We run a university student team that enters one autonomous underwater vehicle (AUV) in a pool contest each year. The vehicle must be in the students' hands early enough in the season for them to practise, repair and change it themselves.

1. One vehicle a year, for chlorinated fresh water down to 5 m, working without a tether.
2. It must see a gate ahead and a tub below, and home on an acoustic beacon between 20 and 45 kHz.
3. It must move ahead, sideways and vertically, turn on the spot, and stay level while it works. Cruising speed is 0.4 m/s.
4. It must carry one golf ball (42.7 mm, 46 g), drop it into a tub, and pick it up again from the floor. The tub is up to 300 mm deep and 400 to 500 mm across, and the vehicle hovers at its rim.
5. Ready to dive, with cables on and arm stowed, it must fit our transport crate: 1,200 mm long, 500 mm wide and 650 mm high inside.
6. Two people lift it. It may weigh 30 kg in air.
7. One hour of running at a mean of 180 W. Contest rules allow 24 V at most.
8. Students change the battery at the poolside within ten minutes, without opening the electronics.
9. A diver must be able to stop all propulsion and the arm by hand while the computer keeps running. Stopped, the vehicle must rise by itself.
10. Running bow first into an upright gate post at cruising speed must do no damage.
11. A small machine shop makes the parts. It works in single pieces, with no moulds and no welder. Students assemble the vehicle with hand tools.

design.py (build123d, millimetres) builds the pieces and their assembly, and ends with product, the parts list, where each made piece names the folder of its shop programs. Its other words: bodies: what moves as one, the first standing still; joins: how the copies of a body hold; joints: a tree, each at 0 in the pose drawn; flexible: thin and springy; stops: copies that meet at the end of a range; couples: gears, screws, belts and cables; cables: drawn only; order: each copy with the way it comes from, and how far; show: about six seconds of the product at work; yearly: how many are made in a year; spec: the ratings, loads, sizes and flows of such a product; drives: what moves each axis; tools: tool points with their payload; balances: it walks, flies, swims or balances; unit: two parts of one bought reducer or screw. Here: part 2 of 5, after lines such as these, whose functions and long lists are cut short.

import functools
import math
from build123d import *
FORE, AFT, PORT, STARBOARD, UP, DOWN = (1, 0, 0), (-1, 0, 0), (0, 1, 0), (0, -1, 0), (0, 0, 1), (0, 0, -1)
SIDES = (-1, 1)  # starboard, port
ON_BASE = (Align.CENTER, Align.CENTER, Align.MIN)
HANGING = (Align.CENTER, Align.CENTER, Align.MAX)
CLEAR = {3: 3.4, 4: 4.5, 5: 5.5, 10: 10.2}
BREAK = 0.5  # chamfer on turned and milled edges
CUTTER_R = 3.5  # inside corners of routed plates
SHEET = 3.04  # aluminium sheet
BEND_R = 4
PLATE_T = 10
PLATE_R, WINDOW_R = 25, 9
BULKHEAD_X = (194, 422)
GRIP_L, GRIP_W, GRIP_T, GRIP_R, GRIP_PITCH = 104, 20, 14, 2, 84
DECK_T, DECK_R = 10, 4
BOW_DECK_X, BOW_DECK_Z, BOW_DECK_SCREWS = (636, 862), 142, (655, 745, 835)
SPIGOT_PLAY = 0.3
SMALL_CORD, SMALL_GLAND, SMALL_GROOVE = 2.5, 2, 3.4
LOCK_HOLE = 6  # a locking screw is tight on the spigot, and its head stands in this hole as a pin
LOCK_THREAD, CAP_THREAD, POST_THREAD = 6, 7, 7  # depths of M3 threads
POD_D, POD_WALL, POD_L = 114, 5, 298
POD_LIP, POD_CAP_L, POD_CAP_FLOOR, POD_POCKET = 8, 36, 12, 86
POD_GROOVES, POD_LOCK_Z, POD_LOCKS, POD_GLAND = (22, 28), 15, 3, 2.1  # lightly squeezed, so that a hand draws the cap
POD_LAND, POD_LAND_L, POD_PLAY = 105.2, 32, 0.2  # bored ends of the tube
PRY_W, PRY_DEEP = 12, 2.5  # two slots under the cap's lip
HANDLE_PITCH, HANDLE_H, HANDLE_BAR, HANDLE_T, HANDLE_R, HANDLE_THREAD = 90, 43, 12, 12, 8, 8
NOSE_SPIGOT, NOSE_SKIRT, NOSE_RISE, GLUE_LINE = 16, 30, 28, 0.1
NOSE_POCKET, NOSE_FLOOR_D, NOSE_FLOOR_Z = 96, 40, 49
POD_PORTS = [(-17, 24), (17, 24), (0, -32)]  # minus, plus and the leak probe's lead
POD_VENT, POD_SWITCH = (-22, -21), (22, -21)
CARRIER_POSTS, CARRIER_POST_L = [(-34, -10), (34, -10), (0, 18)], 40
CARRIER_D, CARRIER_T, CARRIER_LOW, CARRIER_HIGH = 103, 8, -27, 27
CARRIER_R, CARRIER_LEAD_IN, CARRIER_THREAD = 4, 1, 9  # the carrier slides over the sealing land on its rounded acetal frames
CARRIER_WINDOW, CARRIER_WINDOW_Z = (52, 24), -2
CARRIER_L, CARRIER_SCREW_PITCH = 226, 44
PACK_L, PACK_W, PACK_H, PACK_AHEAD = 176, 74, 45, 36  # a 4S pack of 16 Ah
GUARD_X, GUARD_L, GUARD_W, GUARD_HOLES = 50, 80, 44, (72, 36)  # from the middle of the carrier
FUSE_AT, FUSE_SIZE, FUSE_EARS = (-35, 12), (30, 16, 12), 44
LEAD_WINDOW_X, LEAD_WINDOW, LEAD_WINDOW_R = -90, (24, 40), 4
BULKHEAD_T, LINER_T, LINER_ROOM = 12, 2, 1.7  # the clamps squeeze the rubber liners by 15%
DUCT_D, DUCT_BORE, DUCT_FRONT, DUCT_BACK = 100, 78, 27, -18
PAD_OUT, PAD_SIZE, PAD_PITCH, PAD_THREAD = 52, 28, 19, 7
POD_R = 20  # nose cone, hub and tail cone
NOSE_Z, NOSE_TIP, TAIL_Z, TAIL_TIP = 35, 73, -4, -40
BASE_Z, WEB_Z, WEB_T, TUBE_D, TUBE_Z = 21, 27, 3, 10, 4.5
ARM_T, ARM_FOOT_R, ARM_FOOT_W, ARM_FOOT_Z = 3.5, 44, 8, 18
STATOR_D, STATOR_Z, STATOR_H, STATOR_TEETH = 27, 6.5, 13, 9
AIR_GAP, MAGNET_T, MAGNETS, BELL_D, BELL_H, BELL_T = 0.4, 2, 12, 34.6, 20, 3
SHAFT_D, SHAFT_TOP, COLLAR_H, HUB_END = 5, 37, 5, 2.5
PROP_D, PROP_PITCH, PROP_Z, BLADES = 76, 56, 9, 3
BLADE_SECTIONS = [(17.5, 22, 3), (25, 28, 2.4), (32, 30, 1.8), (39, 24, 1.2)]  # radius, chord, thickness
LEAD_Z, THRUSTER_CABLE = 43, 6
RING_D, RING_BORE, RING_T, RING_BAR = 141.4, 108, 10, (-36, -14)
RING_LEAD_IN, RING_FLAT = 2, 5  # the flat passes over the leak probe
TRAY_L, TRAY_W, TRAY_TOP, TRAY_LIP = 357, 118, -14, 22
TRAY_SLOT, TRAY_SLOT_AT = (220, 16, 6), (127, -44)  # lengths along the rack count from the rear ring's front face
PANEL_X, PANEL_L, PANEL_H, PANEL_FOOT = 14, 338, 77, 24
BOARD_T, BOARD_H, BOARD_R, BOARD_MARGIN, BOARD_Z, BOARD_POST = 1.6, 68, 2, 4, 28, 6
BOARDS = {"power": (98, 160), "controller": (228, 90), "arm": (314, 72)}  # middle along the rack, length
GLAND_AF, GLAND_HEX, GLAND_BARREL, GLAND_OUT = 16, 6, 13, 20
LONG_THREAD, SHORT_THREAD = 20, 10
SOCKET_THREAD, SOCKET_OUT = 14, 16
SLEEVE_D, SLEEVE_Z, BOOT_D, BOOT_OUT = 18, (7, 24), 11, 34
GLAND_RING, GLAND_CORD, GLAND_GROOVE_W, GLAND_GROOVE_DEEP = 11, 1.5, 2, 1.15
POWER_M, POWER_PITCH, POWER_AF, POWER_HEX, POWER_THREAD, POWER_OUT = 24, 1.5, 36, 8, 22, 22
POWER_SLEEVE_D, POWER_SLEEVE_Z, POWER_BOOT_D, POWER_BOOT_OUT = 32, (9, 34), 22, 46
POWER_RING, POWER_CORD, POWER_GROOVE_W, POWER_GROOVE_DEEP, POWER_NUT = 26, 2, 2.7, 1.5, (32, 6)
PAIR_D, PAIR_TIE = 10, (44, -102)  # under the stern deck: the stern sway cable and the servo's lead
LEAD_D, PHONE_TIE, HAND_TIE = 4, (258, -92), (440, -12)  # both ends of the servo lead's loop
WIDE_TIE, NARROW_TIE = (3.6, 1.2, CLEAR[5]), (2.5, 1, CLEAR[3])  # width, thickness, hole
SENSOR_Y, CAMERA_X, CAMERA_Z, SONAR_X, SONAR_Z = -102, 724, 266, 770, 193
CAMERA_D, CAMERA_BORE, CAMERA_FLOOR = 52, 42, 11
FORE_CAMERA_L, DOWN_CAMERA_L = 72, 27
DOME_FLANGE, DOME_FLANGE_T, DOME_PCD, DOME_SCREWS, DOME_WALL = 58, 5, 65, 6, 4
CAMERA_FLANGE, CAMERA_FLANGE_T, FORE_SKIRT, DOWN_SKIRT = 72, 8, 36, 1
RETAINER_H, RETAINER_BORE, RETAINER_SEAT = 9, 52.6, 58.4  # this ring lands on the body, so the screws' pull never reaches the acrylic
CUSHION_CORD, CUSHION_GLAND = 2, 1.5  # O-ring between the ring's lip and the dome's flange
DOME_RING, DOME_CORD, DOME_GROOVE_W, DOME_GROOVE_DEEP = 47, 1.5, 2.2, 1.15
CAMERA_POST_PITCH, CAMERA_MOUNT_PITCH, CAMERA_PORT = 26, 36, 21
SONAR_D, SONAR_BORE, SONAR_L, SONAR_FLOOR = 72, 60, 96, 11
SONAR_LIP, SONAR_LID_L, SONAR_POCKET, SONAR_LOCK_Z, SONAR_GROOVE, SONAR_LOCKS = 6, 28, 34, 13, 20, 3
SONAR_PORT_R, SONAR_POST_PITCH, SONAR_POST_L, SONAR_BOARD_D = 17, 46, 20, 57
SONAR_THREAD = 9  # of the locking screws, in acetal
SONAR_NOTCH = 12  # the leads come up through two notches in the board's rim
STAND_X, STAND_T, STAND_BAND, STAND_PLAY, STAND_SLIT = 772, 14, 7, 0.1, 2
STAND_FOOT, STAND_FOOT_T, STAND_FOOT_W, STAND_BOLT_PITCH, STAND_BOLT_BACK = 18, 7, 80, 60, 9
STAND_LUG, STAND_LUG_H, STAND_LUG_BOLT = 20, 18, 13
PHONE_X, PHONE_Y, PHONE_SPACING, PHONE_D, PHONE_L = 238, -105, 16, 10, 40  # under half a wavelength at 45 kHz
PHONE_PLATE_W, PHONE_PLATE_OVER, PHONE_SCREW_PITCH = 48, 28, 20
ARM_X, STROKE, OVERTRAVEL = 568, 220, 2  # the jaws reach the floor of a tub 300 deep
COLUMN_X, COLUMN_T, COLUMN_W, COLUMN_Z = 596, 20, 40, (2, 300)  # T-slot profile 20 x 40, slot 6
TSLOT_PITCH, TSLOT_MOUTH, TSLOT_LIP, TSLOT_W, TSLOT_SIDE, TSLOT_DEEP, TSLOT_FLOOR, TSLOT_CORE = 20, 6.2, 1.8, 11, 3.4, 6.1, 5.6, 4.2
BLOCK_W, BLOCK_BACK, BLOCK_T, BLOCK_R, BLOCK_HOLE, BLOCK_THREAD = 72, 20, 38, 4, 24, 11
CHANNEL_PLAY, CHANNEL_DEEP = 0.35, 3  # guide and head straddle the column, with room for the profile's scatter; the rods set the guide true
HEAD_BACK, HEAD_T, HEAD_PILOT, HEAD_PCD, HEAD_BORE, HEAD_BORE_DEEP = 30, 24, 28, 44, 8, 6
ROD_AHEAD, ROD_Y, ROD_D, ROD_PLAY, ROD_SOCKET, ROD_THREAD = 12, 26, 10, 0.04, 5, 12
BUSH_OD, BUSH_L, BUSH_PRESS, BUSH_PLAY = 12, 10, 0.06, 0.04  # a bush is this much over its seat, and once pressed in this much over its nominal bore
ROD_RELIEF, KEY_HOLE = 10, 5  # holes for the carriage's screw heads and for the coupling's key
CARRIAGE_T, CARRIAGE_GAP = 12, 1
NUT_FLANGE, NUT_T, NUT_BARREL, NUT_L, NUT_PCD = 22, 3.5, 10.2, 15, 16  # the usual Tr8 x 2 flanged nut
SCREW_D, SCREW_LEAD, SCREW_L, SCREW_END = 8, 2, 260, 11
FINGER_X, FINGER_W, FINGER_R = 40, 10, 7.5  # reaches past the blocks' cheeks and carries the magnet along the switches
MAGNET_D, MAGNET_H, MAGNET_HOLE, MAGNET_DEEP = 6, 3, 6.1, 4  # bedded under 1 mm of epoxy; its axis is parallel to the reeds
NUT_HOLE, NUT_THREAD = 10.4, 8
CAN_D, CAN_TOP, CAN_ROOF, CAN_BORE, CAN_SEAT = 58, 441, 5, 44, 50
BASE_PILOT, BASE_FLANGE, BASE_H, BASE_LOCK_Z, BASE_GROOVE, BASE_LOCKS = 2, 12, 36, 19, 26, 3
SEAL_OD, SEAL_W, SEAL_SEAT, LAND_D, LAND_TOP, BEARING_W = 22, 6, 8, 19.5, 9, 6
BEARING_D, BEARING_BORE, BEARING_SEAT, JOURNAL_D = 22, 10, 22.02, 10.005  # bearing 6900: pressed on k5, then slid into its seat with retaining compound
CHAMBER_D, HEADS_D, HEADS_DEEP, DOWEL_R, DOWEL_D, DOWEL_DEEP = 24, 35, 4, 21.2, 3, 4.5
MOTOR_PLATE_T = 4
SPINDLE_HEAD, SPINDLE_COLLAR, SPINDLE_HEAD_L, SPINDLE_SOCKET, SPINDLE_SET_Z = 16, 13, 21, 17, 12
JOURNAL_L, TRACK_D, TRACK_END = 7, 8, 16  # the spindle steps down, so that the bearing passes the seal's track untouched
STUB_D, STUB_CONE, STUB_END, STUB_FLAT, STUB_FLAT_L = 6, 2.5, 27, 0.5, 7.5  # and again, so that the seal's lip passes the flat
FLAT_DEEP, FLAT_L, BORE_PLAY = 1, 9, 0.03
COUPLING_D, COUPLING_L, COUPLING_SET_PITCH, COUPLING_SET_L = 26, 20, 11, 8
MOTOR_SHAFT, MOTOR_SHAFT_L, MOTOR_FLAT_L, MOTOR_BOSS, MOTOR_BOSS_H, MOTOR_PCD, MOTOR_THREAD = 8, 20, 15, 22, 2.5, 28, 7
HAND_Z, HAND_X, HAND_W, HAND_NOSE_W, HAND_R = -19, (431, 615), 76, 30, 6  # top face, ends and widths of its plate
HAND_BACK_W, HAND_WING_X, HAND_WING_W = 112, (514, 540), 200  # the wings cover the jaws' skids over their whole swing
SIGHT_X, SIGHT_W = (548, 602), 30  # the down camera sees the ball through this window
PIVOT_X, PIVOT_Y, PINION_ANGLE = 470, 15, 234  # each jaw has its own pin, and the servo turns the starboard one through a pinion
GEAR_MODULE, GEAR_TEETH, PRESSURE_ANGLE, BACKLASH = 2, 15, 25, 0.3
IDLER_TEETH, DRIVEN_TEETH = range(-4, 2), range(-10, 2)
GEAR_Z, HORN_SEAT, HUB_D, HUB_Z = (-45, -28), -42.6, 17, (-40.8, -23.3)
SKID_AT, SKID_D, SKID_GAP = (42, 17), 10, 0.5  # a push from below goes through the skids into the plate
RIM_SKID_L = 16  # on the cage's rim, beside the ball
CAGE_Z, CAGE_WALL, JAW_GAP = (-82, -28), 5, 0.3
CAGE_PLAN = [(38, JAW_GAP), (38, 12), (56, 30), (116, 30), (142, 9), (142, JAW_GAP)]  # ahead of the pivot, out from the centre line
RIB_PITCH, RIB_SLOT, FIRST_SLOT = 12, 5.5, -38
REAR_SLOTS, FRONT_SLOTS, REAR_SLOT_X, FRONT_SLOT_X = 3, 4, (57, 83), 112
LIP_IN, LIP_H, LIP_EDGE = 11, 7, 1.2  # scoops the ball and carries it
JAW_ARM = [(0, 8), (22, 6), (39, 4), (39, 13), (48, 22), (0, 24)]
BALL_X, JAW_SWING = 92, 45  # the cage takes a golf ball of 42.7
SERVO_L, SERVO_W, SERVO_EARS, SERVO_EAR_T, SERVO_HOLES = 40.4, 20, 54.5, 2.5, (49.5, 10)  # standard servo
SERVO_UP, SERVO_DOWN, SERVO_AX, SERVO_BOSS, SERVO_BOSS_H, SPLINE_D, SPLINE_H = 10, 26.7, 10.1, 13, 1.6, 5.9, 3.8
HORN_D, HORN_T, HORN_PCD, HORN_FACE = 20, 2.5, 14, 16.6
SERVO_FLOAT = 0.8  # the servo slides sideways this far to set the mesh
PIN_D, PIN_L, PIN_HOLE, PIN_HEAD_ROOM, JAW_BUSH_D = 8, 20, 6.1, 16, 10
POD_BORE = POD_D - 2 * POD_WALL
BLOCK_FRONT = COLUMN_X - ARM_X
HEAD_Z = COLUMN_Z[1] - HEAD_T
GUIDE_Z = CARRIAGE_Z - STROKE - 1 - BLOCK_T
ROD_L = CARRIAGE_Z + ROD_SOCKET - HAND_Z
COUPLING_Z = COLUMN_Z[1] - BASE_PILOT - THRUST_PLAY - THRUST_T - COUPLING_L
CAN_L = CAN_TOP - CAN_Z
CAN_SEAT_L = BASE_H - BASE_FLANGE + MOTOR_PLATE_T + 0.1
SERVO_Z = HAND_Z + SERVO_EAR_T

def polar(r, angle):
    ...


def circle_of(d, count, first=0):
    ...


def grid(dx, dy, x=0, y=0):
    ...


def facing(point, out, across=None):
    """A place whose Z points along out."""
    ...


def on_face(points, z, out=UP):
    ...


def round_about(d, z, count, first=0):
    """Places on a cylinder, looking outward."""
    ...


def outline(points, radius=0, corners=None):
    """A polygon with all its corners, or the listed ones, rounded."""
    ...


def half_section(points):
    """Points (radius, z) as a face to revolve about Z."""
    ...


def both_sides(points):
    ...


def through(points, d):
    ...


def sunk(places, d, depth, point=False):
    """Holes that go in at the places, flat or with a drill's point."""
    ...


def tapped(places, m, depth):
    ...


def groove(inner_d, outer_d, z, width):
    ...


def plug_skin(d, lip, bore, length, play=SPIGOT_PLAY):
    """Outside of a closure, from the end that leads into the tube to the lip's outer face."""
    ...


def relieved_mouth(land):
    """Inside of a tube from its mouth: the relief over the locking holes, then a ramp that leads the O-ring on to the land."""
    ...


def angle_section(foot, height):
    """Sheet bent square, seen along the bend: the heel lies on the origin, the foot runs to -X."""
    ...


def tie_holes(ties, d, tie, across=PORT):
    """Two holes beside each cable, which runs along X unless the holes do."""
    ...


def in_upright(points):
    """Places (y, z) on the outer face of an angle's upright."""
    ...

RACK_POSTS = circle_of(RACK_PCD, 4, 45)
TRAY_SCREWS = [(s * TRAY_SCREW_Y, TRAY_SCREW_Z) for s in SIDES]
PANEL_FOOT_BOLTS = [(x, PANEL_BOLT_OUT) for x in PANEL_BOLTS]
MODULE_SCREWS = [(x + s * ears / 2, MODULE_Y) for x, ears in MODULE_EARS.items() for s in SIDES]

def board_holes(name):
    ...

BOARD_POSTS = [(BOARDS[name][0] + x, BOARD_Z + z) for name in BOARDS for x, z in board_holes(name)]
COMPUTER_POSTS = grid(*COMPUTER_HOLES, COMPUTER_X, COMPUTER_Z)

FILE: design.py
PANEL_MID = PANEL_X + PANEL_L / 2
PANEL_HOLES = [(x - PANEL_MID, z - TRAY_TOP) for x, z in BOARD_POSTS + COMPUTER_POSTS]
PANEL_FOOT_HOLES = [(-y, x - PANEL_MID) for x, y in PANEL_FOOT_BOLTS]


def ring_outline(inset=0):
    with BuildSketch() as shape:
        Circle(RING_D / 2 - inset)
        with Locations((0, RING_FLAT + inset - RING_D / 2)):
            Rectangle(RING_D, RING_D, align=(Align.CENTER, Align.MAX), mode=Mode.SUBTRACT)
    return shape.sketch


def make_rack_ring():
    with BuildPart() as ring:
        with BuildSketch(mode=Mode.PRIVATE) as windows:
            Circle(RING_BORE / 2)
            with Locations((0, sum(RING_BAR) / 2)):
                Rectangle(RING_D, RING_BAR[1] - RING_BAR[0], mode=Mode.SUBTRACT)
            fillet(windows.vertices().filter_by(lambda v: min(abs(v.Y - z) for z in RING_BAR) < 0.01), CUTTER_R)
        extrude(ring_outline(), amount=RING_T, dir=UP)
        chamfer(ring.edges().filter_by(Axis.Z, reverse=True), RING_LEAD_IN)
        extrude(windows.sketch, amount=RING_T, dir=UP, mode=Mode.SUBTRACT)
        through(RACK_POSTS, CLEAR[3])
        through(TRAY_SCREWS, 4)
    return ring.part


def make_rack_tray():
    """X along the rack; the top face lies on Z = 0 and both lips point down."""
    with BuildPart() as tray:
        with BuildSketch(Plane.XZ):
            with BuildLine():
                FilletPolyline((0, -TRAY_LIP), (0, 0), (TRAY_L, 0), (TRAY_L, -TRAY_LIP), radius=BEND_R + SHEET)
                FilletPolyline((SHEET, -TRAY_LIP), (SHEET, -SHEET), (TRAY_L - SHEET, -SHEET), (TRAY_L - SHEET, -TRAY_LIP), radius=BEND_R)
                Line((0, -TRAY_LIP), (SHEET, -TRAY_LIP))
                Line((TRAY_L, -TRAY_LIP), (TRAY_L - SHEET, -TRAY_LIP))
            make_face()
        extrude(amount=TRAY_W / 2, both=True)
        with BuildSketch():
            with Locations(TRAY_SLOT_AT):
                RectangleRounded(*TRAY_SLOT)
        extrude(amount=-SHEET, mode=Mode.SUBTRACT)
        through(PANEL_FOOT_BOLTS + MODULE_SCREWS, 3)
        sunk([facing((0, y, z - TRAY_TOP), AFT) for y, z in TRAY_SCREWS], CLEAR[4], TRAY_L)
    return tray.part


def make_rack_panel():
    with BuildPart() as panel:
        extrude(angle_section(PANEL_FOOT, PANEL_H), amount=PANEL_L / 2, both=True)
        through(PANEL_FOOT_HOLES, CLEAR[3])
        sunk(in_upright(PANEL_HOLES), 3, SHEET)
    return panel.part


def bare_board(name):
    with BuildPart() as board:
        with BuildSketch():
            RectangleRounded(BOARDS[name][1], BOARD_H, BOARD_R)
        extrude(amount=BOARD_T)
        through(board_holes(name), 3.2)
    return board.part


def make_power_board():
    return bare_board("power")


def make_controller_board():
    return bare_board("controller")


def make_arm_board():
    return bare_board("arm")


# ---------------------------------------------------------------- battery pod

POD_RING = POD_LAND - 2 * POD_GLAND
POD_CAP_SKIN = plug_skin(POD_D, POD_LIP, POD_LAND, POD_CAP_L, POD_PLAY)
POD_CAP_INSIDE = [(POD_POCKET / 2 + BREAK, POD_CAP_L), (POD_POCKET / 2, POD_CAP_L - BREAK), (POD_POCKET / 2, POD_CAP_FLOOR)]
POD_CAP_PORTS = [*POD_PORTS, POD_VENT, POD_SWITCH]
POD_CAP_LOCKS = round_about(POD_LAND - POD_PLAY, POD_LOCK_Z, POD_LOCKS, 30)
POD_TUBE_HOLES = round_about(POD_D, POD_LOCK_Z - POD_LIP, POD_LOCKS, 30)
POD_LAND_END = [(POD_LAND / 2, POD_LAND_L - 1), (POD_BORE / 2, POD_LAND_L)]
POD_TUBE_MOUTH = [*relieved_mouth(POD_LAND), *POD_LAND_END]
POD_NOSE_SEAT = [(r, POD_L - z) for r, z in [(POD_LAND / 2 + BREAK, 0), (POD_LAND / 2, BREAK), *POD_LAND_END]]
HANDLE_SCREWS = [(s * HANDLE_PITCH / 2, 0) for s in SIDES]
NOSE_SKIN = [(POD_LAND / 2 - GLUE_LINE - BREAK, -NOSE_SPIGOT), (POD_LAND / 2 - GLUE_LINE, BREAK - NOSE_SPIGOT), (POD_LAND / 2 - GLUE_LINE, 0),
    (POD_D / 2, 0), (POD_D / 2, NOSE_SKIRT)]
NOSE_INSIDE = [(NOSE_POCKET / 2 + BREAK, -NOSE_SPIGOT), (NOSE_POCKET / 2, BREAK - NOSE_SPIGOT), (NOSE_POCKET / 2, NOSE_SKIRT),
    (NOSE_FLOOR_D / 2, NOSE_FLOOR_Z)]
NOSE_RADIUS = (POD_D**2 / 4 + NOSE_RISE**2) / (2 * NOSE_RISE)


def make_pod_tube():
    with BuildPart() as tube:
        revolve(half_section([(POD_D / 2, 0), *POD_TUBE_MOUTH, *reversed(POD_NOSE_SEAT), (POD_D / 2, POD_L)]))
        sunk(POD_TUBE_HOLES, LOCK_HOLE, POD_WALL)
        Box(2 * POD_D, PRY_W, PRY_DEEP, align=ON_BASE, mode=Mode.SUBTRACT)
    return tube.part


def make_pod_cap():
    with BuildPart() as cap:
        revolve(half_section([*POD_CAP_SKIN, (0, 0), (0, POD_CAP_FLOOR), *reversed(POD_CAP_INSIDE)]))
        for z in POD_GROOVES:
            groove(POD_RING, POD_D, z, SMALL_GROOVE)
        through(POD_CAP_PORTS, CLEAR[10])
        tapped(on_face(CARRIER_POSTS, POD_CAP_FLOOR), 3, POST_THREAD)
        tapped(POD_CAP_LOCKS, 3, LOCK_THREAD)
        tapped(on_face(HANDLE_SCREWS, 0, DOWN), 4, HANDLE_THREAD)
    return cap.part


HANDLE_HOLES = [facing((x, HANDLE_H, HANDLE_T / 2), PORT) for x, _ in HANDLE_SCREWS]


def make_pod_handle():
    """Its feet stand on Y = 0."""
    out, inside = (HANDLE_PITCH + HANDLE_BAR) / 2, (HANDLE_PITCH - HANDLE_BAR) / 2
    crook = (inside, HANDLE_H - HANDLE_BAR)
    with BuildPart() as handle:
        extrude(outline(both_sides([crook, (inside, 0), (out, 0), (out, HANDLE_H)]), HANDLE_R, both_sides([crook])), amount=HANDLE_T, dir=UP)
        fillet(handle.edges().filter_by(Axis.Z).group_by(Axis.Y)[-1], GRIP_R)
        sunk(HANDLE_HOLES, CLEAR[4], HANDLE_H)
    return handle.part


def make_pod_nose():
    crown = (0, NOSE_SKIRT + NOSE_RISE)
    with BuildPart() as nose:
        with BuildSketch(Plane.XZ):
            with BuildLine():
                Polyline(crown, (0, NOSE_INSIDE[-1][1]), *reversed(NOSE_INSIDE), *NOSE_SKIN)
                RadiusArc(NOSE_SKIN[-1], crown, -NOSE_RADIUS)
            make_face()
        revolve()
    return nose.part


CARRIER_EDGE_HOLES = [facing((s * CARRIER_SCREW_PITCH / 2, z, CARRIER_T / 2), (0, way, 0)) for z, way in ((CARRIER_LOW, -1), (CARRIER_HIGH, 1))
    for s in SIDES]
CARRIER_PLATE_HOLES = grid(CARRIER_L - CARRIER_T, CARRIER_SCREW_PITCH)
GUARD_POSTS = grid(*GUARD_HOLES, GUARD_X)
FUSE_HOLES = [(FUSE_AT[0] + s * FUSE_EARS / 2, FUSE_AT[1]) for s in SIDES]


def carrier_outline(inset=0):
    with BuildSketch() as shape:
        Circle(CARRIER_D / 2 - inset)
        with Locations((0, (CARRIER_LOW + CARRIER_HIGH) / 2)):
            Rectangle(CARRIER_D + 1, CARRIER_HIGH - CARRIER_LOW - 2 * inset, mode=Mode.INTERSECT)
        fillet(shape.vertices().filter_by(lambda v: abs(v.Y) > 1), CARRIER_R - inset)
    return shape.sketch


def make_carrier_frame():
    with BuildPart() as frame:
        extrude(carrier_outline(), amount=CARRIER_T, dir=UP)
        chamfer(frame.edges().filter_by(Axis.Z, reverse=True), CARRIER_LEAD_IN)
        with BuildSketch():
            with Locations((0, CARRIER_WINDOW_Z)):
                RectangleRounded(*CARRIER_WINDOW, 2 * CUTTER_R)
        extrude(amount=CARRIER_T, mode=Mode.SUBTRACT)
        through(CARRIER_POSTS, CLEAR[3])
        tapped(CARRIER_EDGE_HOLES, 3, CARRIER_THREAD)
    return frame.part


def make_carrier_plate():
    with BuildPart() as plate:
        with BuildSketch():
            RectangleRounded(CARRIER_L, PACK_W, BOARD_R)
            with Locations((LEAD_WINDOW_X, 0)):
                RectangleRounded(*LEAD_WINDOW, LEAD_WINDOW_R, mode=Mode.SUBTRACT)
        extrude(amount=SHEET)
        through(CARRIER_PLATE_HOLES, CLEAR[3])
        through(GUARD_POSTS + FUSE_HOLES, 3)
    return plate.part


# ---------------------------------------------------------------- cameras, sonar and hydrophones

DOME_HOLES = circle_of(DOME_PCD, DOME_SCREWS)
CAMERA_POSTS = [(s * CAMERA_POST_PITCH / 2, 0) for s in SIDES]
CAMERA_MOUNTS = [(0, s * CAMERA_MOUNT_PITCH / 2) for s in SIDES]


def camera_skin(length):
    r, f, neck = CAMERA_D / 2, CAMERA_FLANGE / 2, length - CAMERA_FLANGE_T
    return [(r - BREAK, 0), (r, BREAK), (r, neck), (f - BREAK, neck), (f, neck + BREAK), (f, length - BREAK), (f - BREAK, length)]


def cup_inside(bore, length, floor):
    return [(bore / 2 + BREAK, length), (bore / 2, length - BREAK), (bore / 2, floor)]


def camera_body(length):
    with BuildPart() as body:
        revolve(half_section([(0, 0), *camera_skin(length), *cup_inside(CAMERA_BORE, length, CAMERA_FLOOR), (0, CAMERA_FLOOR)]))
        groove(DOME_RING, DOME_RING + 2 * DOME_GROOVE_W, length - DOME_GROOVE_DEEP, DOME_GROOVE_DEEP)
        through([(0, 0)], 10)
        sunk(on_face(DOME_HOLES, length), 3, CAMERA_FLANGE_T)
        tapped(on_face(CAMERA_POSTS, CAMERA_FLOOR), 3, POST_THREAD)
    return body.part


def make_fore_camera_body():
    return camera_body(FORE_CAMERA_L)


def make_down_camera_body():
    with BuildPart() as body:
        add(camera_body(DOWN_CAMERA_L))
        tapped(on_face(CAMERA_MOUNTS, 0, DOWN), 3, POST_THREAD)
    return body.part


RETAINER_DEEP = DOME_FLANGE_T + CUSHION_GLAND
RETAINER_SKIN = [(CAMERA_FLANGE / 2 - BREAK, 0), (CAMERA_FLANGE / 2, BREAK), (CAMERA_FLANGE / 2, RETAINER_H - BREAK),
    (CAMERA_FLANGE / 2 - BREAK, RETAINER_H)]
RETAINER_INSIDE = [(RETAINER_SEAT / 2 + BREAK, 0), (RETAINER_SEAT / 2, BREAK), (RETAINER_SEAT / 2, RETAINER_DEEP), (RETAINER_BORE / 2, RETAINER_DEEP),
    (RETAINER_BORE / 2, RETAINER_H)]


def make_dome_ring():
    with BuildPart() as ring:
        revolve(half_section([*RETAINER_SKIN, *reversed(RETAINER_INSIDE)]))
        through(DOME_HOLES, CLEAR[3])
    return ring.part


SONAR_PORTS = circle_of(2 * SONAR_PORT_R, 4, 45)
SONAR_POSTS = [(s * SONAR_POST_PITCH / 2, 0) for s in SIDES]
SONAR_RING = SONAR_BORE - 2 * SMALL_GLAND
SONAR_SKIN = [(SONAR_D / 2 - 1, 0), (SONAR_D / 2, 1), (SONAR_D / 2, SONAR_L - BREAK), (SONAR_D / 2 - BREAK, SONAR_L)]
SONAR_INSIDE = [*[(r, SONAR_L - z) for r, z in relieved_mouth(SONAR_BORE)], (SONAR_BORE / 2, SONAR_FLOOR)]
SONAR_CAN_HOLES = round_about(SONAR_D, SONAR_L + SONAR_LIP - SONAR_LOCK_Z, SONAR_LOCKS, 270)
SONAR_LID_SKIN = plug_skin(SONAR_D, SONAR_LIP, SONAR_BORE, SONAR_LID_L)
SONAR_LID_INSIDE = cup_inside(SONAR_POCKET, SONAR_LID_L, SONAR_LIP)
SONAR_LID_LOCKS = round_about(SONAR_BORE - SPIGOT_PLAY, SONAR_LOCK_Z, SONAR_LOCKS, 270)


def make_sonar_can():
    with BuildPart() as can:
        revolve(half_section([(0, 0), *SONAR_SKIN, *SONAR_INSIDE, (0, SONAR_FLOOR)]))
        through(SONAR_PORTS, CLEAR[10])
        tapped(on_face(SONAR_POSTS, SONAR_FLOOR), 3, POST_THREAD)
        sunk(SONAR_CAN_HOLES, LOCK_HOLE, SONAR_FLOOR)
    return can.part


def make_sonar_lid():
    with BuildPart() as lid:
        revolve(half_section([*SONAR_LID_SKIN, (0, 0), (0, SONAR_LIP), *reversed(SONAR_LID_INSIDE)]))
        groove(SONAR_RING, SONAR_D, SONAR_GROOVE, SMALL_GROOVE)
        tapped(SONAR_LID_LOCKS, 3, SONAR_THREAD)
    return lid.part


def make_acoustic_board():
    with BuildPart() as board:
        Cylinder(SONAR_BOARD_D / 2, BOARD_T, align=ON_BASE)
        through(circle_of(SONAR_BOARD_D, 2, 90), SONAR_NOTCH)
        through(SONAR_POSTS, 3.2)
    return board.part


# The stand lies like a bulkhead, with its foot on Y = 0; each ring is slit at its lug.
STAND_BASE = BOW_DECK_Z + DECK_T
STAND_RINGS = [(SONAR_D, SONAR_Z - STAND_BASE, 1), (CAMERA_D, CAMERA_Z - STAND_BASE, -1)]  # bore, height, side of the lug
STAND_LUG_BOLTS = [(side * (d / 2 + STAND_LUG_BOLT), z) for d, z, side in STAND_RINGS]


def make_sensor_stand():
    with BuildPart() as stand:
        with BuildSketch():
            for d, z, side in STAND_RINGS:
                with Locations((0, z)):
                    Circle(d / 2 + STAND_BAND)
                with Locations((side * (d + STAND_LUG) / 2, z)):
                    RectangleRounded(STAND_LUG, STAND_LUG_H, BOARD_R)
            Rectangle(STAND_FOOT_W, 3 * STAND_FOOT_T, align=(Align.CENTER, Align.MIN))
            Rectangle(CAMERA_D - STAND_T, STAND_RINGS[1][1], align=(Align.CENTER, Align.MIN))
            for d, z, side in STAND_RINGS:
                with Locations((0, z)):
                    Circle((d + STAND_PLAY) / 2, mode=Mode.SUBTRACT)
                with Locations((side * d, z)):
                    Rectangle(2 * d, STAND_SLIT, mode=Mode.SUBTRACT)
            Rectangle(2 * SONAR_D, SONAR_D, align=(Align.CENTER, Align.MAX), mode=Mode.SUBTRACT)
        extrude(amount=STAND_T)
        with BuildSketch():
            Rectangle(STAND_FOOT_W, STAND_FOOT_T, align=(Align.CENTER, Align.MIN))
            with Locations((0, STAND_RINGS[0][1])):
                Circle(SONAR_D / 2 + BREAK, mode=Mode.SUBTRACT)
        extrude(amount=-STAND_FOOT)
        sunk([facing((s * STAND_BOLT_PITCH / 2, STAND_FOOT_T, -STAND_BOLT_BACK), (0, 1, 0)) for s in SIDES], CLEAR[5], STAND_FOOT_T)
        sunk([facing((y, z + STAND_LUG_H / 2, STAND_T / 2), (0, 1, 0)) for y, z in STAND_LUG_BOLTS], CLEAR[5], STAND_LUG_H)
    return stand.part


PHONES = [(PHONE_X + x, PHONE_Y + y) for x, y in circle_of(2 * PHONE_SPACING / math.sqrt(3), 3)]
PHONE_SCREWS = [(BULKHEAD_X[0], PHONE_Y + s * PHONE_SCREW_PITCH / 2) for s in SIDES]

PHONE_TIE_HOLES = tie_holes([PHONE_TIE], LEAD_D, NARROW_TIE)


def make_hydrophone_plate():
    back, front = BULKHEAD_X[0] - BULKHEAD_T, PHONE_X + PHONE_PLATE_OVER
    with BuildPart() as plate:
        with BuildSketch():
            with Locations(((back + front) / 2, PHONE_Y)):
                RectangleRounded(front - back, PHONE_PLATE_W, HAND_R)
        extrude(amount=SHEET)
        through(PHONES, CLEAR[5] + 1)
        through(PHONE_SCREWS, CLEAR[5])
        through(PHONE_TIE_HOLES, NARROW_TIE[2])
    return plate.part


# ---------------------------------------------------------------- arm: the origin of a block lies on the lead screw's axis

RODS = [(ROD_AHEAD, s * ROD_Y) for s in SIDES]
BLOCK_MIDS = (GUIDE_Z + BLOCK_T / 2, HEAD_Z + HEAD_T / 2)
COLUMN_HOLES = [facing((COLUMN_T / 2, s * TSLOT_PITCH / 2, z), FORE) for z in BLOCK_MIDS for s in SIDES]
HEAD_SCREWS = circle_of(HEAD_PCD, 3)
HEAD_KEY_HOLES = [facing((0, BLOCK_W / 2, COUPLING_Z + (COUPLING_L + s * COUPLING_SET_PITCH) / 2 - HEAD_Z), PORT) for s in SIDES]
NUT_SCREWS = circle_of(NUT_PCD, 4, 45)
MOTOR_SCREWS = circle_of(MOTOR_PCD, 4, 45)
MAGNET_AT = (FINGER_X - FINGER_W / 2, (FINGER_W - BLOCK_W) / 2)


def column_section():
    slot = both_sides([(TSLOT_MOUTH / 2, 0), (TSLOT_MOUTH / 2, -TSLOT_LIP), (TSLOT_W / 2, -TSLOT_LIP), (TSLOT_W / 2, -TSLOT_SIDE),
        (TSLOT_FLOOR / 2, -TSLOT_DEEP)])
    cell = COLUMN_T / 2 - TSLOT_LIP
    with BuildSketch() as section:
        Rectangle(COLUMN_T, COLUMN_W)
        for s in SIDES:
            for angle in (90, 0 if s > 0 else 180, 270):
                add(Pos(0, s * TSLOT_PITCH / 2) * Rot(0, 0, angle) * Pos(0, COLUMN_T / 2) * outline(slot), mode=Mode.SUBTRACT)
            with Locations((0, s * TSLOT_PITCH / 2)):
                Circle(TSLOT_CORE / 2, mode=Mode.SUBTRACT)
        add(outline(both_sides([(TSLOT_FLOOR / 2, TSLOT_DEEP), (cell - 2, 2.7), (cell, 2.7), (cell, -2.7), (cell - 2, -2.7),
            (TSLOT_FLOOR / 2, -TSLOT_DEEP)])), mode=Mode.SUBTRACT)
    return section.sketch


def make_column():
    with BuildPart() as column:
        extrude(Pos(0, 0, COLUMN_Z[0]) * column_section(), amount=COLUMN_Z[1] - COLUMN_Z[0], dir=UP)
        sunk(COLUMN_HOLES, CLEAR[5], COLUMN_T)
    return column.part


def block_plan(back, front):
    corners = [(-back, -BLOCK_W / 2), (front, -BLOCK_W / 2), (front, BLOCK_W / 2), (-back, BLOCK_W / 2)]
    return outline(corners, BLOCK_R)


def block_holes(thickness):
    return [facing((BLOCK_FRONT, s * TSLOT_PITCH / 2, thickness / 2), FORE) for s in SIDES]


def straddling_block(back, thickness):
    with BuildPart() as block:
        extrude(block_plan(back, BLOCK_FRONT + CHANNEL_DEEP), amount=thickness, dir=UP)
        with Locations((BLOCK_FRONT + CHANNEL_DEEP, 0)):
            Box(2 * CHANNEL_DEEP, COLUMN_W + CHANNEL_PLAY, thickness, align=ON_BASE, mode=Mode.SUBTRACT)
        tapped(block_holes(thickness), 5, BLOCK_THREAD)
    return block.part


def make_guide_block():
    """All four bushes sit in two bores that are reamed through in one set-up."""
    with BuildPart() as block:
        add(straddling_block(BLOCK_BACK, BLOCK_T))
        through([(0, 0)], BLOCK_HOLE)
        through(RODS, BUSH_OD)
        chamfer(block.edges().filter_by(GeomType.CIRCLE).filter_by(lambda edge: abs(2 * edge.radius - BUSH_OD) < 0.01), BREAK)
    return block.part


def make_head_block():
    with BuildPart() as block:
        add(straddling_block(HEAD_BACK, HEAD_T))
        through([(0, 0)], HEAD_PILOT)
        through(RODS, ROD_RELIEF)
        sunk(HEAD_KEY_HOLES, KEY_HOLE, BLOCK_W / 2)
        through(HEAD_SCREWS, CLEAR[4])
        sunk(on_face(HEAD_SCREWS, 0, DOWN), HEAD_BORE, HEAD_BORE_DEEP)
    return block.part


def make_carriage():
    front, side = BLOCK_FRONT - CARRIAGE_GAP, BLOCK_W / 2
    root = (front, FINGER_W - side)
    plan = [(-BLOCK_BACK, -side), (FINGER_X, -side), (FINGER_X, FINGER_W - side), root, (front, side), (-BLOCK_BACK, side)]
    with BuildPart() as carriage:
        extrude(outline(plan, BLOCK_R, [p for p in plan if p != root]), amount=CARRIAGE_T, dir=UP)
        fillet(carriage.edges().filter_by(Axis.Z).sort_by_distance((*root, 0))[0], FINGER_R)
        through([(0, 0)], NUT_HOLE)
        through(RODS, CLEAR[5])
        sunk(on_face(RODS, 0, DOWN), ROD_D, ROD_SOCKET)
        tapped(on_face(NUT_SCREWS, 0, DOWN), 3, NUT_THREAD)
        sunk(on_face([MAGNET_AT], CARRIAGE_T), MAGNET_HOLE, MAGNET_DEEP, point=True)
    return carriage.part


def make_guide_rod():
    with BuildPart() as rod:
        Cylinder((ROD_D - ROD_PLAY) / 2, ROD_L, align=ON_BASE)
        chamfer(rod.edges().filter_by(GeomType.CIRCLE), BREAK)
        tapped([facing((0, 0, 0), DOWN), facing((0, 0, ROD_L), UP)], 5, ROD_THREAD)
    return rod.part


# The motor base stands on Z = 0, with its pilot below.
CAN_RING = CAN_SEAT - 2 * SMALL_GLAND
BASE_PILOT_R = (HEAD_PILOT - 0.1) / 2
BASE_SKIN = plug_skin(CAN_D, BASE_FLANGE, CAN_SEAT, BASE_H)
BASE_UNDERSIDE = [(BASE_PILOT_R - BREAK, -BASE_PILOT), (BASE_PILOT_R, BREAK - BASE_PILOT), (BASE_PILOT_R, 0)]
BASE_SEAL_BORE = [(SEAL_OD / 2 + 0.4, -BASE_PILOT), (SEAL_OD / 2, 1 - BASE_PILOT), (SEAL_OD / 2, SEAL_SEAT - BASE_PILOT),
    (LAND_D / 2, SEAL_SEAT - BASE_PILOT)]
BASE_BEARING_BORE = [
    (HEADS_D / 2, BASE_H), (HEADS_D / 2, BASE_H - HEADS_DEEP), (CHAMBER_D / 2, BASE_H - HEADS_DEEP),
    (CHAMBER_D / 2, LAND_TOP + BEARING_W + 1), (BEARING_SEAT / 2, LAND_TOP + BEARING_W), (BEARING_SEAT / 2, LAND_TOP), (LAND_D / 2, LAND_TOP),
]
BASE_LOCK_HOLES = round_about(CAN_SEAT - SPIGOT_PLAY, BASE_LOCK_Z, BASE_LOCKS, 60)
BASE_THREAD = 7
CAN_SKIN = [(CAN_D / 2 - BREAK, 0), (CAN_D / 2, BREAK), (CAN_D / 2, CAN_L - 2), (CAN_D / 2 - 2, CAN_L)]
CAN_INSIDE = [*relieved_mouth(CAN_SEAT), (CAN_SEAT / 2, CAN_SEAT_L), (CAN_BORE / 2, CAN_SEAT_L), (CAN_BORE / 2, CAN_L - CAN_ROOF)]
CAN_HOLES = round_about(CAN_D, BASE_LOCK_Z - BASE_FLANGE, BASE_LOCKS, 60)
MOTOR_PLATE_D, MOTOR_PLATE_BORE = CAN_SEAT - 0.2, MOTOR_BOSS + 0.1


def make_motor_base():
    with BuildPart() as base:
        revolve(half_section([*BASE_SKIN, *reversed(BASE_UNDERSIDE), *BASE_SEAL_BORE, *reversed(BASE_BEARING_BORE)]))
        groove(CAN_RING, CAN_D, BASE_GROOVE, SMALL_GROOVE)
        tapped(on_face(HEAD_SCREWS, 0, DOWN), 4, BASE_THREAD + 1)
        tapped(BASE_LOCK_HOLES, 3, LOCK_THREAD + 1)
        sunk(on_face([(DOWEL_R, 0)], BASE_H), DOWEL_D, DOWEL_DEEP, point=True)
    return base.part


def make_motor_plate():
    with BuildPart() as plate:
        Cylinder(MOTOR_PLATE_D / 2, MOTOR_PLATE_T, align=ON_BASE)
        through([(0, 0)], MOTOR_PLATE_BORE)
        through(MOTOR_SCREWS, CLEAR[3])
        through([(DOWEL_R, 0)], DOWEL_D + 0.2)
    return plate.part


def make_motor_can():
    with BuildPart() as can:
        revolve(half_section([*CAN_SKIN, (0, CAN_L), (0, CAN_L - CAN_ROOF), *reversed(CAN_INSIDE)]))
        through([(0, 0)], CLEAR[10])
        sunk(CAN_HOLES, LOCK_HOLE, CAN_ROOF)
    return can.part


# The spindle's collar rests on its bearing at Z = 0.
SPINDLE_SKIN = [
    (STUB_D / 2 - BREAK, -STUB_END), (STUB_D / 2, BREAK - STUB_END), (STUB_D / 2, -TRACK_END - STUB_CONE), (TRACK_D / 2, -TRACK_END),
    (TRACK_D / 2, -JOURNAL_L), (JOURNAL_D / 2 - BREAK, -JOURNAL_L), (JOURNAL_D / 2, BREAK - JOURNAL_L), (JOURNAL_D / 2, 0), (SPINDLE_COLLAR / 2, 0),
    (SPINDLE_COLLAR / 2, 1), (SPINDLE_HEAD / 2, 1), (SPINDLE_HEAD / 2, SPINDLE_HEAD_L - BREAK), (SPINDLE_HEAD / 2 - BREAK, SPINDLE_HEAD_L),
]
SOCKET_D, SCREW_SOCKET_D, STUB_SOCKET_D = (d + BORE_PLAY for d in (MOTOR_SHAFT, SCREW_D, STUB_D))
SPINDLE_SET = facing((SPINDLE_HEAD / 2, 0, SPINDLE_SET_Z), FORE)
COUPLING_SETS = [facing((COUPLING_D / 2, 0, (COUPLING_L + s * COUPLING_SET_PITCH) / 2), FORE) for s in SIDES]


def flat_on(d, z, length, deep=FLAT_DEEP):
    with Locations((d - deep, 0, z)):
        Box(d, d, length, align=ON_BASE, mode=Mode.SUBTRACT)


def make_spindle():
    with BuildPart() as spindle:
        revolve(half_section([(0, -STUB_END), *SPINDLE_SKIN, (0, SPINDLE_HEAD_L)]))
        sunk(on_face([(0, 0)], SPINDLE_HEAD_L), SOCKET_D, SPINDLE_SOCKET)
        sunk([SPINDLE_SET], 4, SPINDLE_HEAD / 2)
        flat_on(STUB_D, -STUB_END, STUB_FLAT_L, STUB_FLAT)
    return spindle.part


def make_coupling():
    with BuildPart() as coupling:
        Cylinder(COUPLING_D / 2, COUPLING_L, align=ON_BASE)
        through([(0, 0)], STUB_SOCKET_D)
        sunk(on_face([(0, 0)], 0, DOWN), SCREW_SOCKET_D, SCREW_END)
        ends = coupling.edges().filter_by(GeomType.CIRCLE).group_by(Axis.Z)
        chamfer(ends[0] + ends[-1], BREAK)
        sunk(COUPLING_SETS, 4, COUPLING_D / 2)
    return coupling.part


# ---------------------------------------------------------------- gripper

PINION_X, PINION_Y = (a + b for a, b in zip((PIVOT_X, -PIVOT_Y), polar(GEAR_MODULE * GEAR_TEETH, PINION_ANGLE)))
PIVOTS = [(PIVOT_X, s * PIVOT_Y) for s in SIDES]
SERVO_MID = PINION_X + SERVO_L / 2 - SERVO_AX
SERVO_SCREWS = grid(*SERVO_HOLES, SERVO_MID, PINION_Y)
HAND_RODS = [(ARM_X + x, y) for x, y in RODS]
HAND_TIE_HOLES = tie_holes([HAND_TIE], LEAD_D, NARROW_TIE)
HORN_SCREWS = circle_of(HORN_PCD, 4, 45)
HORN_Z_FACE = SERVO_Z - HORN_FACE


def make_gripper_plate():
    shoulder = ARM_X + 2 * ROD_AHEAD
    half = [(HAND_X[0], HAND_BACK_W / 2), (PIVOT_X, HAND_BACK_W / 2), *[(x, HAND_WING_W / 2) for x in HAND_WING_X], (shoulder, HAND_W / 2),
        (HAND_X[1], HAND_NOSE_W / 2)]
    with BuildPart() as plate:
        extrude(outline([*half, *[(x, -y) for x, y in reversed(half)]], HAND_R), amount=SHEET, dir=UP)
        with BuildSketch():
            with Locations((SERVO_MID, PINION_Y)):
                RectangleRounded(SERVO_L + 0.8, SERVO_W + 2 * SERVO_FLOAT, 1)
            with Locations((sum(SIGHT_X) / 2, 0)):
                RectangleRounded(SIGHT_X[1] - SIGHT_X[0], SIGHT_W, HAND_R)
        extrude(amount=SHEET, mode=Mode.SUBTRACT)
        through(SERVO_SCREWS, 3)
        through(HAND_RODS, CLEAR[5])
        through(PIVOTS, PIN_HOLE)
        through(HAND_TIE_HOLES, NARROW_TIE[2])
    return plate.part


def gear_sector(teeth, first):
    """Involute teeth, counted from the one at the first angle."""
    pitch_r = GEAR_MODULE * GEAR_TEETH / 2
    base_r, root_r, tip_r = pitch_r * math.cos(math.radians(PRESSURE_ANGLE)), pitch_r - 1.25 * GEAR_MODULE, pitch_r + GEAR_MODULE

    def involute(r):
        pressure = math.acos(base_r / r)
        return math.degrees(math.tan(pressure) - pressure)

    at_base = 90 / GEAR_TEETH - math.degrees(BACKLASH / 4 / pitch_r) + involute(pitch_r)
    radii = [base_r + (tip_r - base_r) * k / 4 for k in range(5)]
    with BuildSketch() as sector:
        Circle(root_r)
        for k in teeth:
            mid = first + k * 360 / GEAR_TEETH
            flanks = [[polar(r, mid + s * (at_base - involute(r))) for r in radii] for s in SIDES]
            with BuildLine():
                for flank in flanks:
                    Spline(*flank)
                Line(flanks[0][-1], flanks[1][-1])
                Polyline(flanks[0][0], polar(root_r - 1, mid - at_base), polar(root_r - 1, mid + at_base), flanks[1][0])
            make_face()
    return sector.sketch


def jaw(teeth, phase):
    """The port jaw about its pivot: hub, toothed sector, arm, and half of a ribbed cage with its skids."""
    def from_pivot(points):
        return [(x, y - PIVOT_Y) for x, y in points]

    plan = outline(from_pivot(CAGE_PLAN), WINDOW_R, from_pivot(CAGE_PLAN[1:-1]))
    w, back, front = CAGE_WALL, CAGE_PLAN[0][0], CAGE_PLAN[-1][0]
    room = [(x + w if x < BALL_X else x - w, y - w / 2 if y < 20 else y - w) for x, y in CAGE_PLAN]
    room[2], room[3] = (CAGE_PLAN[2][0] + w / 2, room[2][1]), (CAGE_PLAN[3][0] - w / 2, room[3][1])
    wide = CAGE_PLAN[2][1]
    lip = [(LIP_IN, CAGE_Z[0]), (wide, CAGE_Z[0]), (wide, CAGE_Z[0] + LIP_H), (LIP_IN, CAGE_Z[0] + LIP_EDGE)]
    with BuildPart() as part:
        extrude(Plane.YZ.offset(back) * outline([(y - PIVOT_Y, z) for y, z in lip]), amount=front - back, dir=FORE)
        extrude(Pos(0, 0, CAGE_Z[0]) * plan, amount=LIP_H, dir=UP, mode=Mode.INTERSECT)
        extrude(Pos(0, 0, CAGE_Z[0]) * (plan - outline(from_pivot(room), WINDOW_R - w, from_pivot(room[1:-1]))), amount=CAGE_Z[1] - CAGE_Z[0], dir=UP)
        with BuildSketch(Plane.XZ):
            with Locations(*[(sum(REAR_SLOT_X) / 2, FIRST_SLOT - k * RIB_PITCH) for k in range(REAR_SLOTS)]):
                SlotOverall(REAR_SLOT_X[1] - REAR_SLOT_X[0], RIB_SLOT)
            with Locations(*[(front, FIRST_SLOT + 2 - k * RIB_PITCH) for k in range(FRONT_SLOTS)]):
                SlotOverall(2 * (front - FRONT_SLOT_X), RIB_SLOT)
        extrude(amount=wide, both=True, mode=Mode.SUBTRACT)
        for shape in (gear_sector(teeth, phase * 360 / GEAR_TEETH - 90), outline(from_pivot(JAW_ARM))):
            extrude(Pos(0, 0, GEAR_Z[0]) * shape, amount=GEAR_Z[1] - GEAR_Z[0], dir=UP)
        with BuildSketch(Plane.XY.offset(GEAR_Z[1])):
            with Locations(*from_pivot([SKID_AT])):
                Circle(SKID_D / 2)
            with Locations(*from_pivot([(BALL_X, wide - w / 2)])):
                SlotOverall(RIM_SKID_L, w - 1)
        extrude(amount=HAND_Z - SHEET - SKID_GAP - GEAR_Z[1])
        with Locations((0, 0, HUB_Z[0])):
            Cylinder(HUB_D / 2, HUB_Z[1] - HUB_Z[0], align=ON_BASE)
        sunk(on_face([(0, 0)], GEAR_Z[0], DOWN), PIN_HEAD_ROOM, HUB_Z[0] - GEAR_Z[0])
        through([(0, 0)], JAW_BUSH_D)
    return part.part


def make_idler_jaw():
    return jaw(IDLER_TEETH, 0)


def make_driven_jaw():
    with BuildPart() as driven:
        add(jaw(DRIVEN_TEETH, 0.5))
        mirror(about=Plane.XZ, mode=Mode.REPLACE)
    return driven.part


def make_servo_pinion():
    with BuildPart() as pinion:
        extrude(Pos(0, 0, GEAR_Z[0]) * gear_sector(range(GEAR_TEETH), PINION_ANGLE - 180), amount=GEAR_Z[1] - GEAR_Z[0], dir=UP)
        sunk(on_face([(0, 0)], GEAR_Z[0], DOWN), HORN_D + 0.4, HORN_SEAT - GEAR_Z[0])
        sunk(on_face([(0, 0)], GEAR_Z[1]), HORN_D + 0.4, GEAR_Z[1] - HORN_Z_FACE)
        through([(0, 0)], SPLINE_D + 1)
        through(HORN_SCREWS, CLEAR[3])
    return pinion.part


# ---------------------------------------------------------------- bought thruster: Z toward the nose, the pad on +X

PAD_HOLES = [facing((PAD_OUT, y, z), FORE) for y, z in grid(PAD_PITCH, PAD_PITCH)]


def arm_feet(mode):
    with Locations((0, 0, ARM_FOOT_Z)), PolarLocations(ARM_FOOT_R - 2.5, 4):
        Box(5, ARM_FOOT_W, DUCT_FRONT - ARM_FOOT_Z + (mode == Mode.SUBTRACT), align=ON_BASE, mode=mode)


def cone_section(start, tip):
    with BuildSketch() as section:
        with BuildLine():
            way = math.copysign(1, tip - start)
            Polyline((0, tip), (0, start), (POD_R, start), (POD_R, start + way * 8))
            Spline((POD_R, start + way * 8), (0, tip), tangents=((0, way), (-1, 0.45 * way)))
        make_face()
    return Plane.XZ * section.sketch


def make_thruster_duct():
    r, bore = DUCT_D / 2, DUCT_BORE / 2
    with BuildPart() as duct:
        with BuildSketch(Plane.XZ):
            with BuildLine():
                TangentArc((bore, 16), (bore + 6, DUCT_FRONT), tangent=(0, 1))
                Polyline((bore + 6, DUCT_FRONT), (r - 2, DUCT_FRONT), (r, DUCT_FRONT - 3), (r, 13), (r - 3, 6), (r - 4, DUCT_BACK),
                    (r - 6, DUCT_BACK))
                TangentArc((bore, -6), (r - 6, DUCT_BACK), tangent=(0, -1))
                Line((bore, -6), (bore, 16))
            make_face()
        revolve()
        with BuildSketch(Plane.YZ.offset(PAD_OUT)):
            RectangleRounded(PAD_SIZE, PAD_SIZE, 5)
        extrude(amount=-9)
        revolve(cone_section(TAIL_Z, TAIL_TIP))
        with Locations((0, 0, -11)), PolarLocations((POD_R + bore) / 2 + 1, 4, 45):
            Box(bore - POD_R + 8, 2.5, 9)  # struts of the tail cone
        sunk(on_face([(0, 0)], TAIL_Z), 2 * POD_R - 8, 12)
        arm_feet(Mode.SUBTRACT)
        sunk(round_about(DUCT_D, 20, 4)[1:], 5.5, 1)  # heads of the screws that hold the arms
        sunk(PAD_HOLES, 3, PAD_THREAD)
    return duct.part


def make_thruster_base():
    arm = [(POD_R - 1, BASE_Z), (ARM_FOOT_R - 5, ARM_FOOT_Z), (ARM_FOOT_R - 5, DUCT_FRONT - 1), (POD_R - 1, NOSE_Z)]
    with BuildPart() as base:
        for k in range(4):
            extrude(Rot(0, 0, 90 * k) * half_section(arm), amount=ARM_T / 2, both=True)
        arm_feet(Mode.ADD)
        with Locations((0, 0, BASE_Z)):
            Cylinder(POD_R, NOSE_Z - BASE_Z, align=ON_BASE)
        sunk(on_face([(0, 0)], NOSE_Z), 2 * POD_R - 5, NOSE_Z - WEB_Z - WEB_T)
        sunk(on_face([(0, 0)], BASE_Z, DOWN), 2 * POD_R - 5, WEB_Z - BASE_Z)
        with Locations((0, 0, TUBE_Z)):
            Cylinder(TUBE_D / 2, WEB_Z - TUBE_Z, align=ON_BASE)
        through([(0, 0)], SHAFT_D + 2)
    return base.part


def make_thruster_nose():
    with BuildPart() as nose:
        revolve(cone_section(NOSE_Z, NOSE_TIP))
        sunk(on_face([(0, 0)], NOSE_Z, DOWN), 2 * POD_R - 5, 14)
        sunk([facing((POD_R, 0, LEAD_Z), FORE)], THRUSTER_CABLE + 0.5, 5)
        sunk(on_face([(0, s * 13) for s in SIDES], NOSE_TIP), 6, 19)  # wells of its two screws
    return nose.part


def make_thruster_stator():
    with BuildPart() as stator:
        with BuildSketch(Plane.XY.offset(STATOR_Z)):
            Circle(STATOR_D / 2)
            Circle(STATOR_D / 2 - 1.2, mode=Mode.SUBTRACT)
            with PolarLocations(STATOR_D / 2, STATOR_TEETH, 180 / STATOR_TEETH):
                Rectangle(4, 1.6, mode=Mode.SUBTRACT)
            Circle(TUBE_D / 2 + 2)
            with PolarLocations(9.5, STATOR_TEETH):
                Rectangle(6.5, 2.4)
        extrude(amount=STATOR_H)
        with Locations((0, 0, STATOR_Z + STATOR_H / 2)), PolarLocations(9.7, STATOR_TEETH):
            Box(4.2, 5, STATOR_H + 3)  # coated coils
        through([(0, 0)], TUBE_D)
    return stator.part


def make_thruster_rotor():
    gap_r = STATOR_D / 2 + AIR_GAP
    with BuildPart() as rotor:
        Cylinder(BELL_D / 2, BELL_H, align=ON_BASE)
        sunk(on_face([(0, 0)], BELL_H), 2 * (gap_r + MAGNET_T), BELL_H - BELL_T)
        with Locations((0, 0, STATOR_Z)), PolarLocations(gap_r + MAGNET_T / 2 + 0.1, MAGNETS):
            Box(MAGNET_T + 0.2, 6, STATOR_H, align=ON_BASE)
        Cylinder(SHAFT_D / 2, SHAFT_TOP, align=ON_BASE)
    return rotor.part


def propeller(hand):
    with BuildPart(mode=Mode.PRIVATE) as blade:
        for r, chord, thickness in BLADE_SECTIONS:
            with BuildSketch(Plane.YZ.offset(r)):
                with Locations((0, PROP_Z)):
                    Ellipse(chord / 2, thickness / 2, rotation=hand * math.degrees(math.atan(PROP_PITCH / (2 * math.pi * r))))
        loft()
        Cylinder(PROP_D / 2, PROP_D, mode=Mode.INTERSECT)
    with BuildPart() as screw:
        with Locations((0, 0, -HUB_END)):
            Cylinder(POD_R, BELL_H + HUB_END, align=ON_BASE)
        with PolarLocations(0, BLADES):
            add(blade.part)
        sunk(on_face([(0, 0)], BELL_H), BELL_D, BELL_H)
    return screw.part


# ---------------------------------------------------------------- standard parts and bought units

def hexagon(af, z, height, mode=Mode.ADD):
    with BuildSketch(Plane.XY.offset(z)) as section:
        RegularPolygon(af / 2, 6, major_radius=False)
    extrude(section.sketch, amount=height, mode=mode)


@functools.cache
def cap_screw(m, length):
    """ISO 4762"""
    head, key = {3: (5.5, 2.5), 4: (7, 3), 5: (8.5, 4)}[m]
    with BuildPart() as screw:
        Cylinder(head / 2, m, align=ON_BASE)
        Cylinder(m / 2, length, align=HANGING)
        hexagon(key, m, -0.55 * m, Mode.SUBTRACT)
    return screw.part


@functools.cache
def button_screw(m, length):
    """ISO 7380"""
    head, key, height = 1.9 * m, {3: 2, 4: 2.5, 5: 3}[m], 0.55 * m
    with BuildPart() as screw:
        with BuildSketch(Plane.XZ):
            with BuildLine():
                Polyline((0.2 * head, height), (0, height), (0, -length), (m / 2, -length), (m / 2, 0), (head / 2, 0), (head / 2, 0.15 * height))
                RadiusArc((head / 2, 0.15 * height), (0.2 * head, height), -0.7 * head)
            make_face()
        revolve()
        hexagon(key, height, -0.6 * height, Mode.SUBTRACT)
    return screw.part


def set_screw(m, length):
    """ISO 4026"""
    with BuildPart() as screw:
        Cylinder(m / 2, length, align=HANGING)
        hexagon(m / 2, 0, -m / 2, Mode.SUBTRACT)
    return screw.part


def nut(m, af, height, collar=0):
    with BuildPart() as part:
        hexagon(af, 0, height)
        if collar:
            Cylinder(0.47 * af, height + collar, align=ON_BASE)
        through([(0, 0)], m)
    return part.part


def sleeve(bore, d, length):
    with BuildPart() as part:
        Cylinder(d / 2, length, align=ON_BASE)
        if bore:
            through([(0, 0)], bore)
    return part.part


def o_ring(bore, cord):
    with BuildPart() as ring:
        Torus((bore + cord) / 2, cord / 2)
    return ring.part


def bush(bore, d, length, flange):
    """The underside of the 1 mm flange lies on Z = 0."""
    with BuildPart() as part:
        Cylinder(flange / 2, 1, align=ON_BASE)
        Cylinder(d / 2, length - 1, align=HANGING)
        through([(0, 0)], bore)
    return part.part


POST_AF, POST_STUD, SHEET_STUD = 5.5, 6, 3


def standoff(length, stud=POST_STUD):
    with BuildPart() as post:
        hexagon(POST_AF, 0, length)
        Cylinder(1.5, stud, align=HANGING)
        sunk(on_face([(0, 0)], length), 3, min(POST_STUD + 1, length - 1))
    return post.part


def bulkhead_fitting(thread, barrel=GLAND_BARREL, out=GLAND_OUT):
    """An M10 fitting that seals on an O-ring under its hexagon."""
    with BuildPart() as fitting:
        hexagon(GLAND_AF, 0, GLAND_HEX)
        Cylinder(barrel / 2, out, align=ON_BASE)
        chamfer(fitting.edges().group_by(Axis.Z)[-1], 1)
        Cylinder(5, thread, align=HANGING)
        groove(GLAND_RING, GLAND_RING + 2 * GLAND_GROOVE_W, 0, GLAND_GROOVE_DEEP)
    return fitting.part


def locking_plug(d, z, boot_d, boot_out, thread_d, socket_out):
    """Its sleeve screws onto the socket; the origin is the socket's."""
    with BuildPart() as plug:
        r = d / 2
        revolve(half_section([(0, z[0]), (r, z[0]), (r, z[1] - 1), (r - 1, z[1]), (r - 2, z[1]), (boot_d / 2, boot_out), (0, boot_out)]))
        sunk(on_face([(0, 0)], z[0], DOWN), thread_d, socket_out - z[0])
    return plug.part


def make_plug():
    return locking_plug(SLEEVE_D, SLEEVE_Z, BOOT_D, BOOT_OUT, SOCKET_THREAD, SOCKET_OUT)


def make_socket():
    return bulkhead_fitting(LONG_THREAD, SOCKET_THREAD, SOCKET_OUT)


def make_power_plug():
    return locking_plug(POWER_SLEEVE_D, POWER_SLEEVE_Z, POWER_BOOT_D, POWER_BOOT_OUT, POWER_M, POWER_OUT)


def make_power_socket():
    with BuildPart() as socket:
        hexagon(POWER_AF, 0, POWER_HEX)
        Cylinder(POWER_M / 2, POWER_OUT, align=ON_BASE)
        chamfer(socket.edges().group_by(Axis.Z)[-1], 1)
        Cylinder(POWER_M / 2, POWER_THREAD, align=HANGING)
        groove(POWER_RING, POWER_RING + 2 * POWER_GROOVE_W, 0, POWER_GROOVE_DEEP)
    return socket.part


def tie_outline(d, plate, grown):
    with BuildSketch() as shape:
        with Locations((0, d / 2)):
            Circle(d / 2 + grown)
            Rectangle(d + 2 * grown, d / 2 + plate + grown, align=(Align.CENTER, Align.MAX))
    return shape.sketch


def cable_tie(d, plate, tie):
    """Round a cable that lies along X on the face Z = 0, and through the plate under it."""
    width, t, _ = tie
    with BuildPart() as loop:
        extrude(Plane.YZ * (tie_outline(d, plate, t) - tie_outline(d, plate, 0)), amount=width / 2, both=True)
        with Locations((0, 0, -plate)):
            Box(width + 2 * t, 4 * t, 3.5 * t, align=HANGING)  # ratchet head
    return loop.part


def tie_round(inside, head):
    """Round a section (y, z), with its ratchet head on the section at the given point, which faces +Z."""
    width, t, _ = WIDE_TIE
    with BuildPart() as loop:
        extrude(Plane.YZ * (offset(inside, t, mode=Mode.PRIVATE) - inside), amount=width / 2, both=True)
        with Locations((0, head[0], head[1] + t / 2)):
            Box(width + 2 * t, 4 * t, 3.5 * t, align=ON_BASE)
    return loop.part


def rail_tie(height, lead_z):
    """Round a rail, which stands on Z = 0 with its inner face on Y = 0, and a lead that lies against that face."""
    section = [(-PLATE_T, 0), (0, 0), (LEAD_D, lead_z - LEAD_D / 2), (LEAD_D, lead_z + LEAD_D / 2), (0, height), (-PLATE_T, height)]
    return tie_round(outline(section), (-PLATE_T / 2, height))


def make_loom_tie():
    with BuildSketch() as section:
        Circle(PAIR_D / 2)
    return tie_round(section.sketch, (0, PAIR_D / 2))
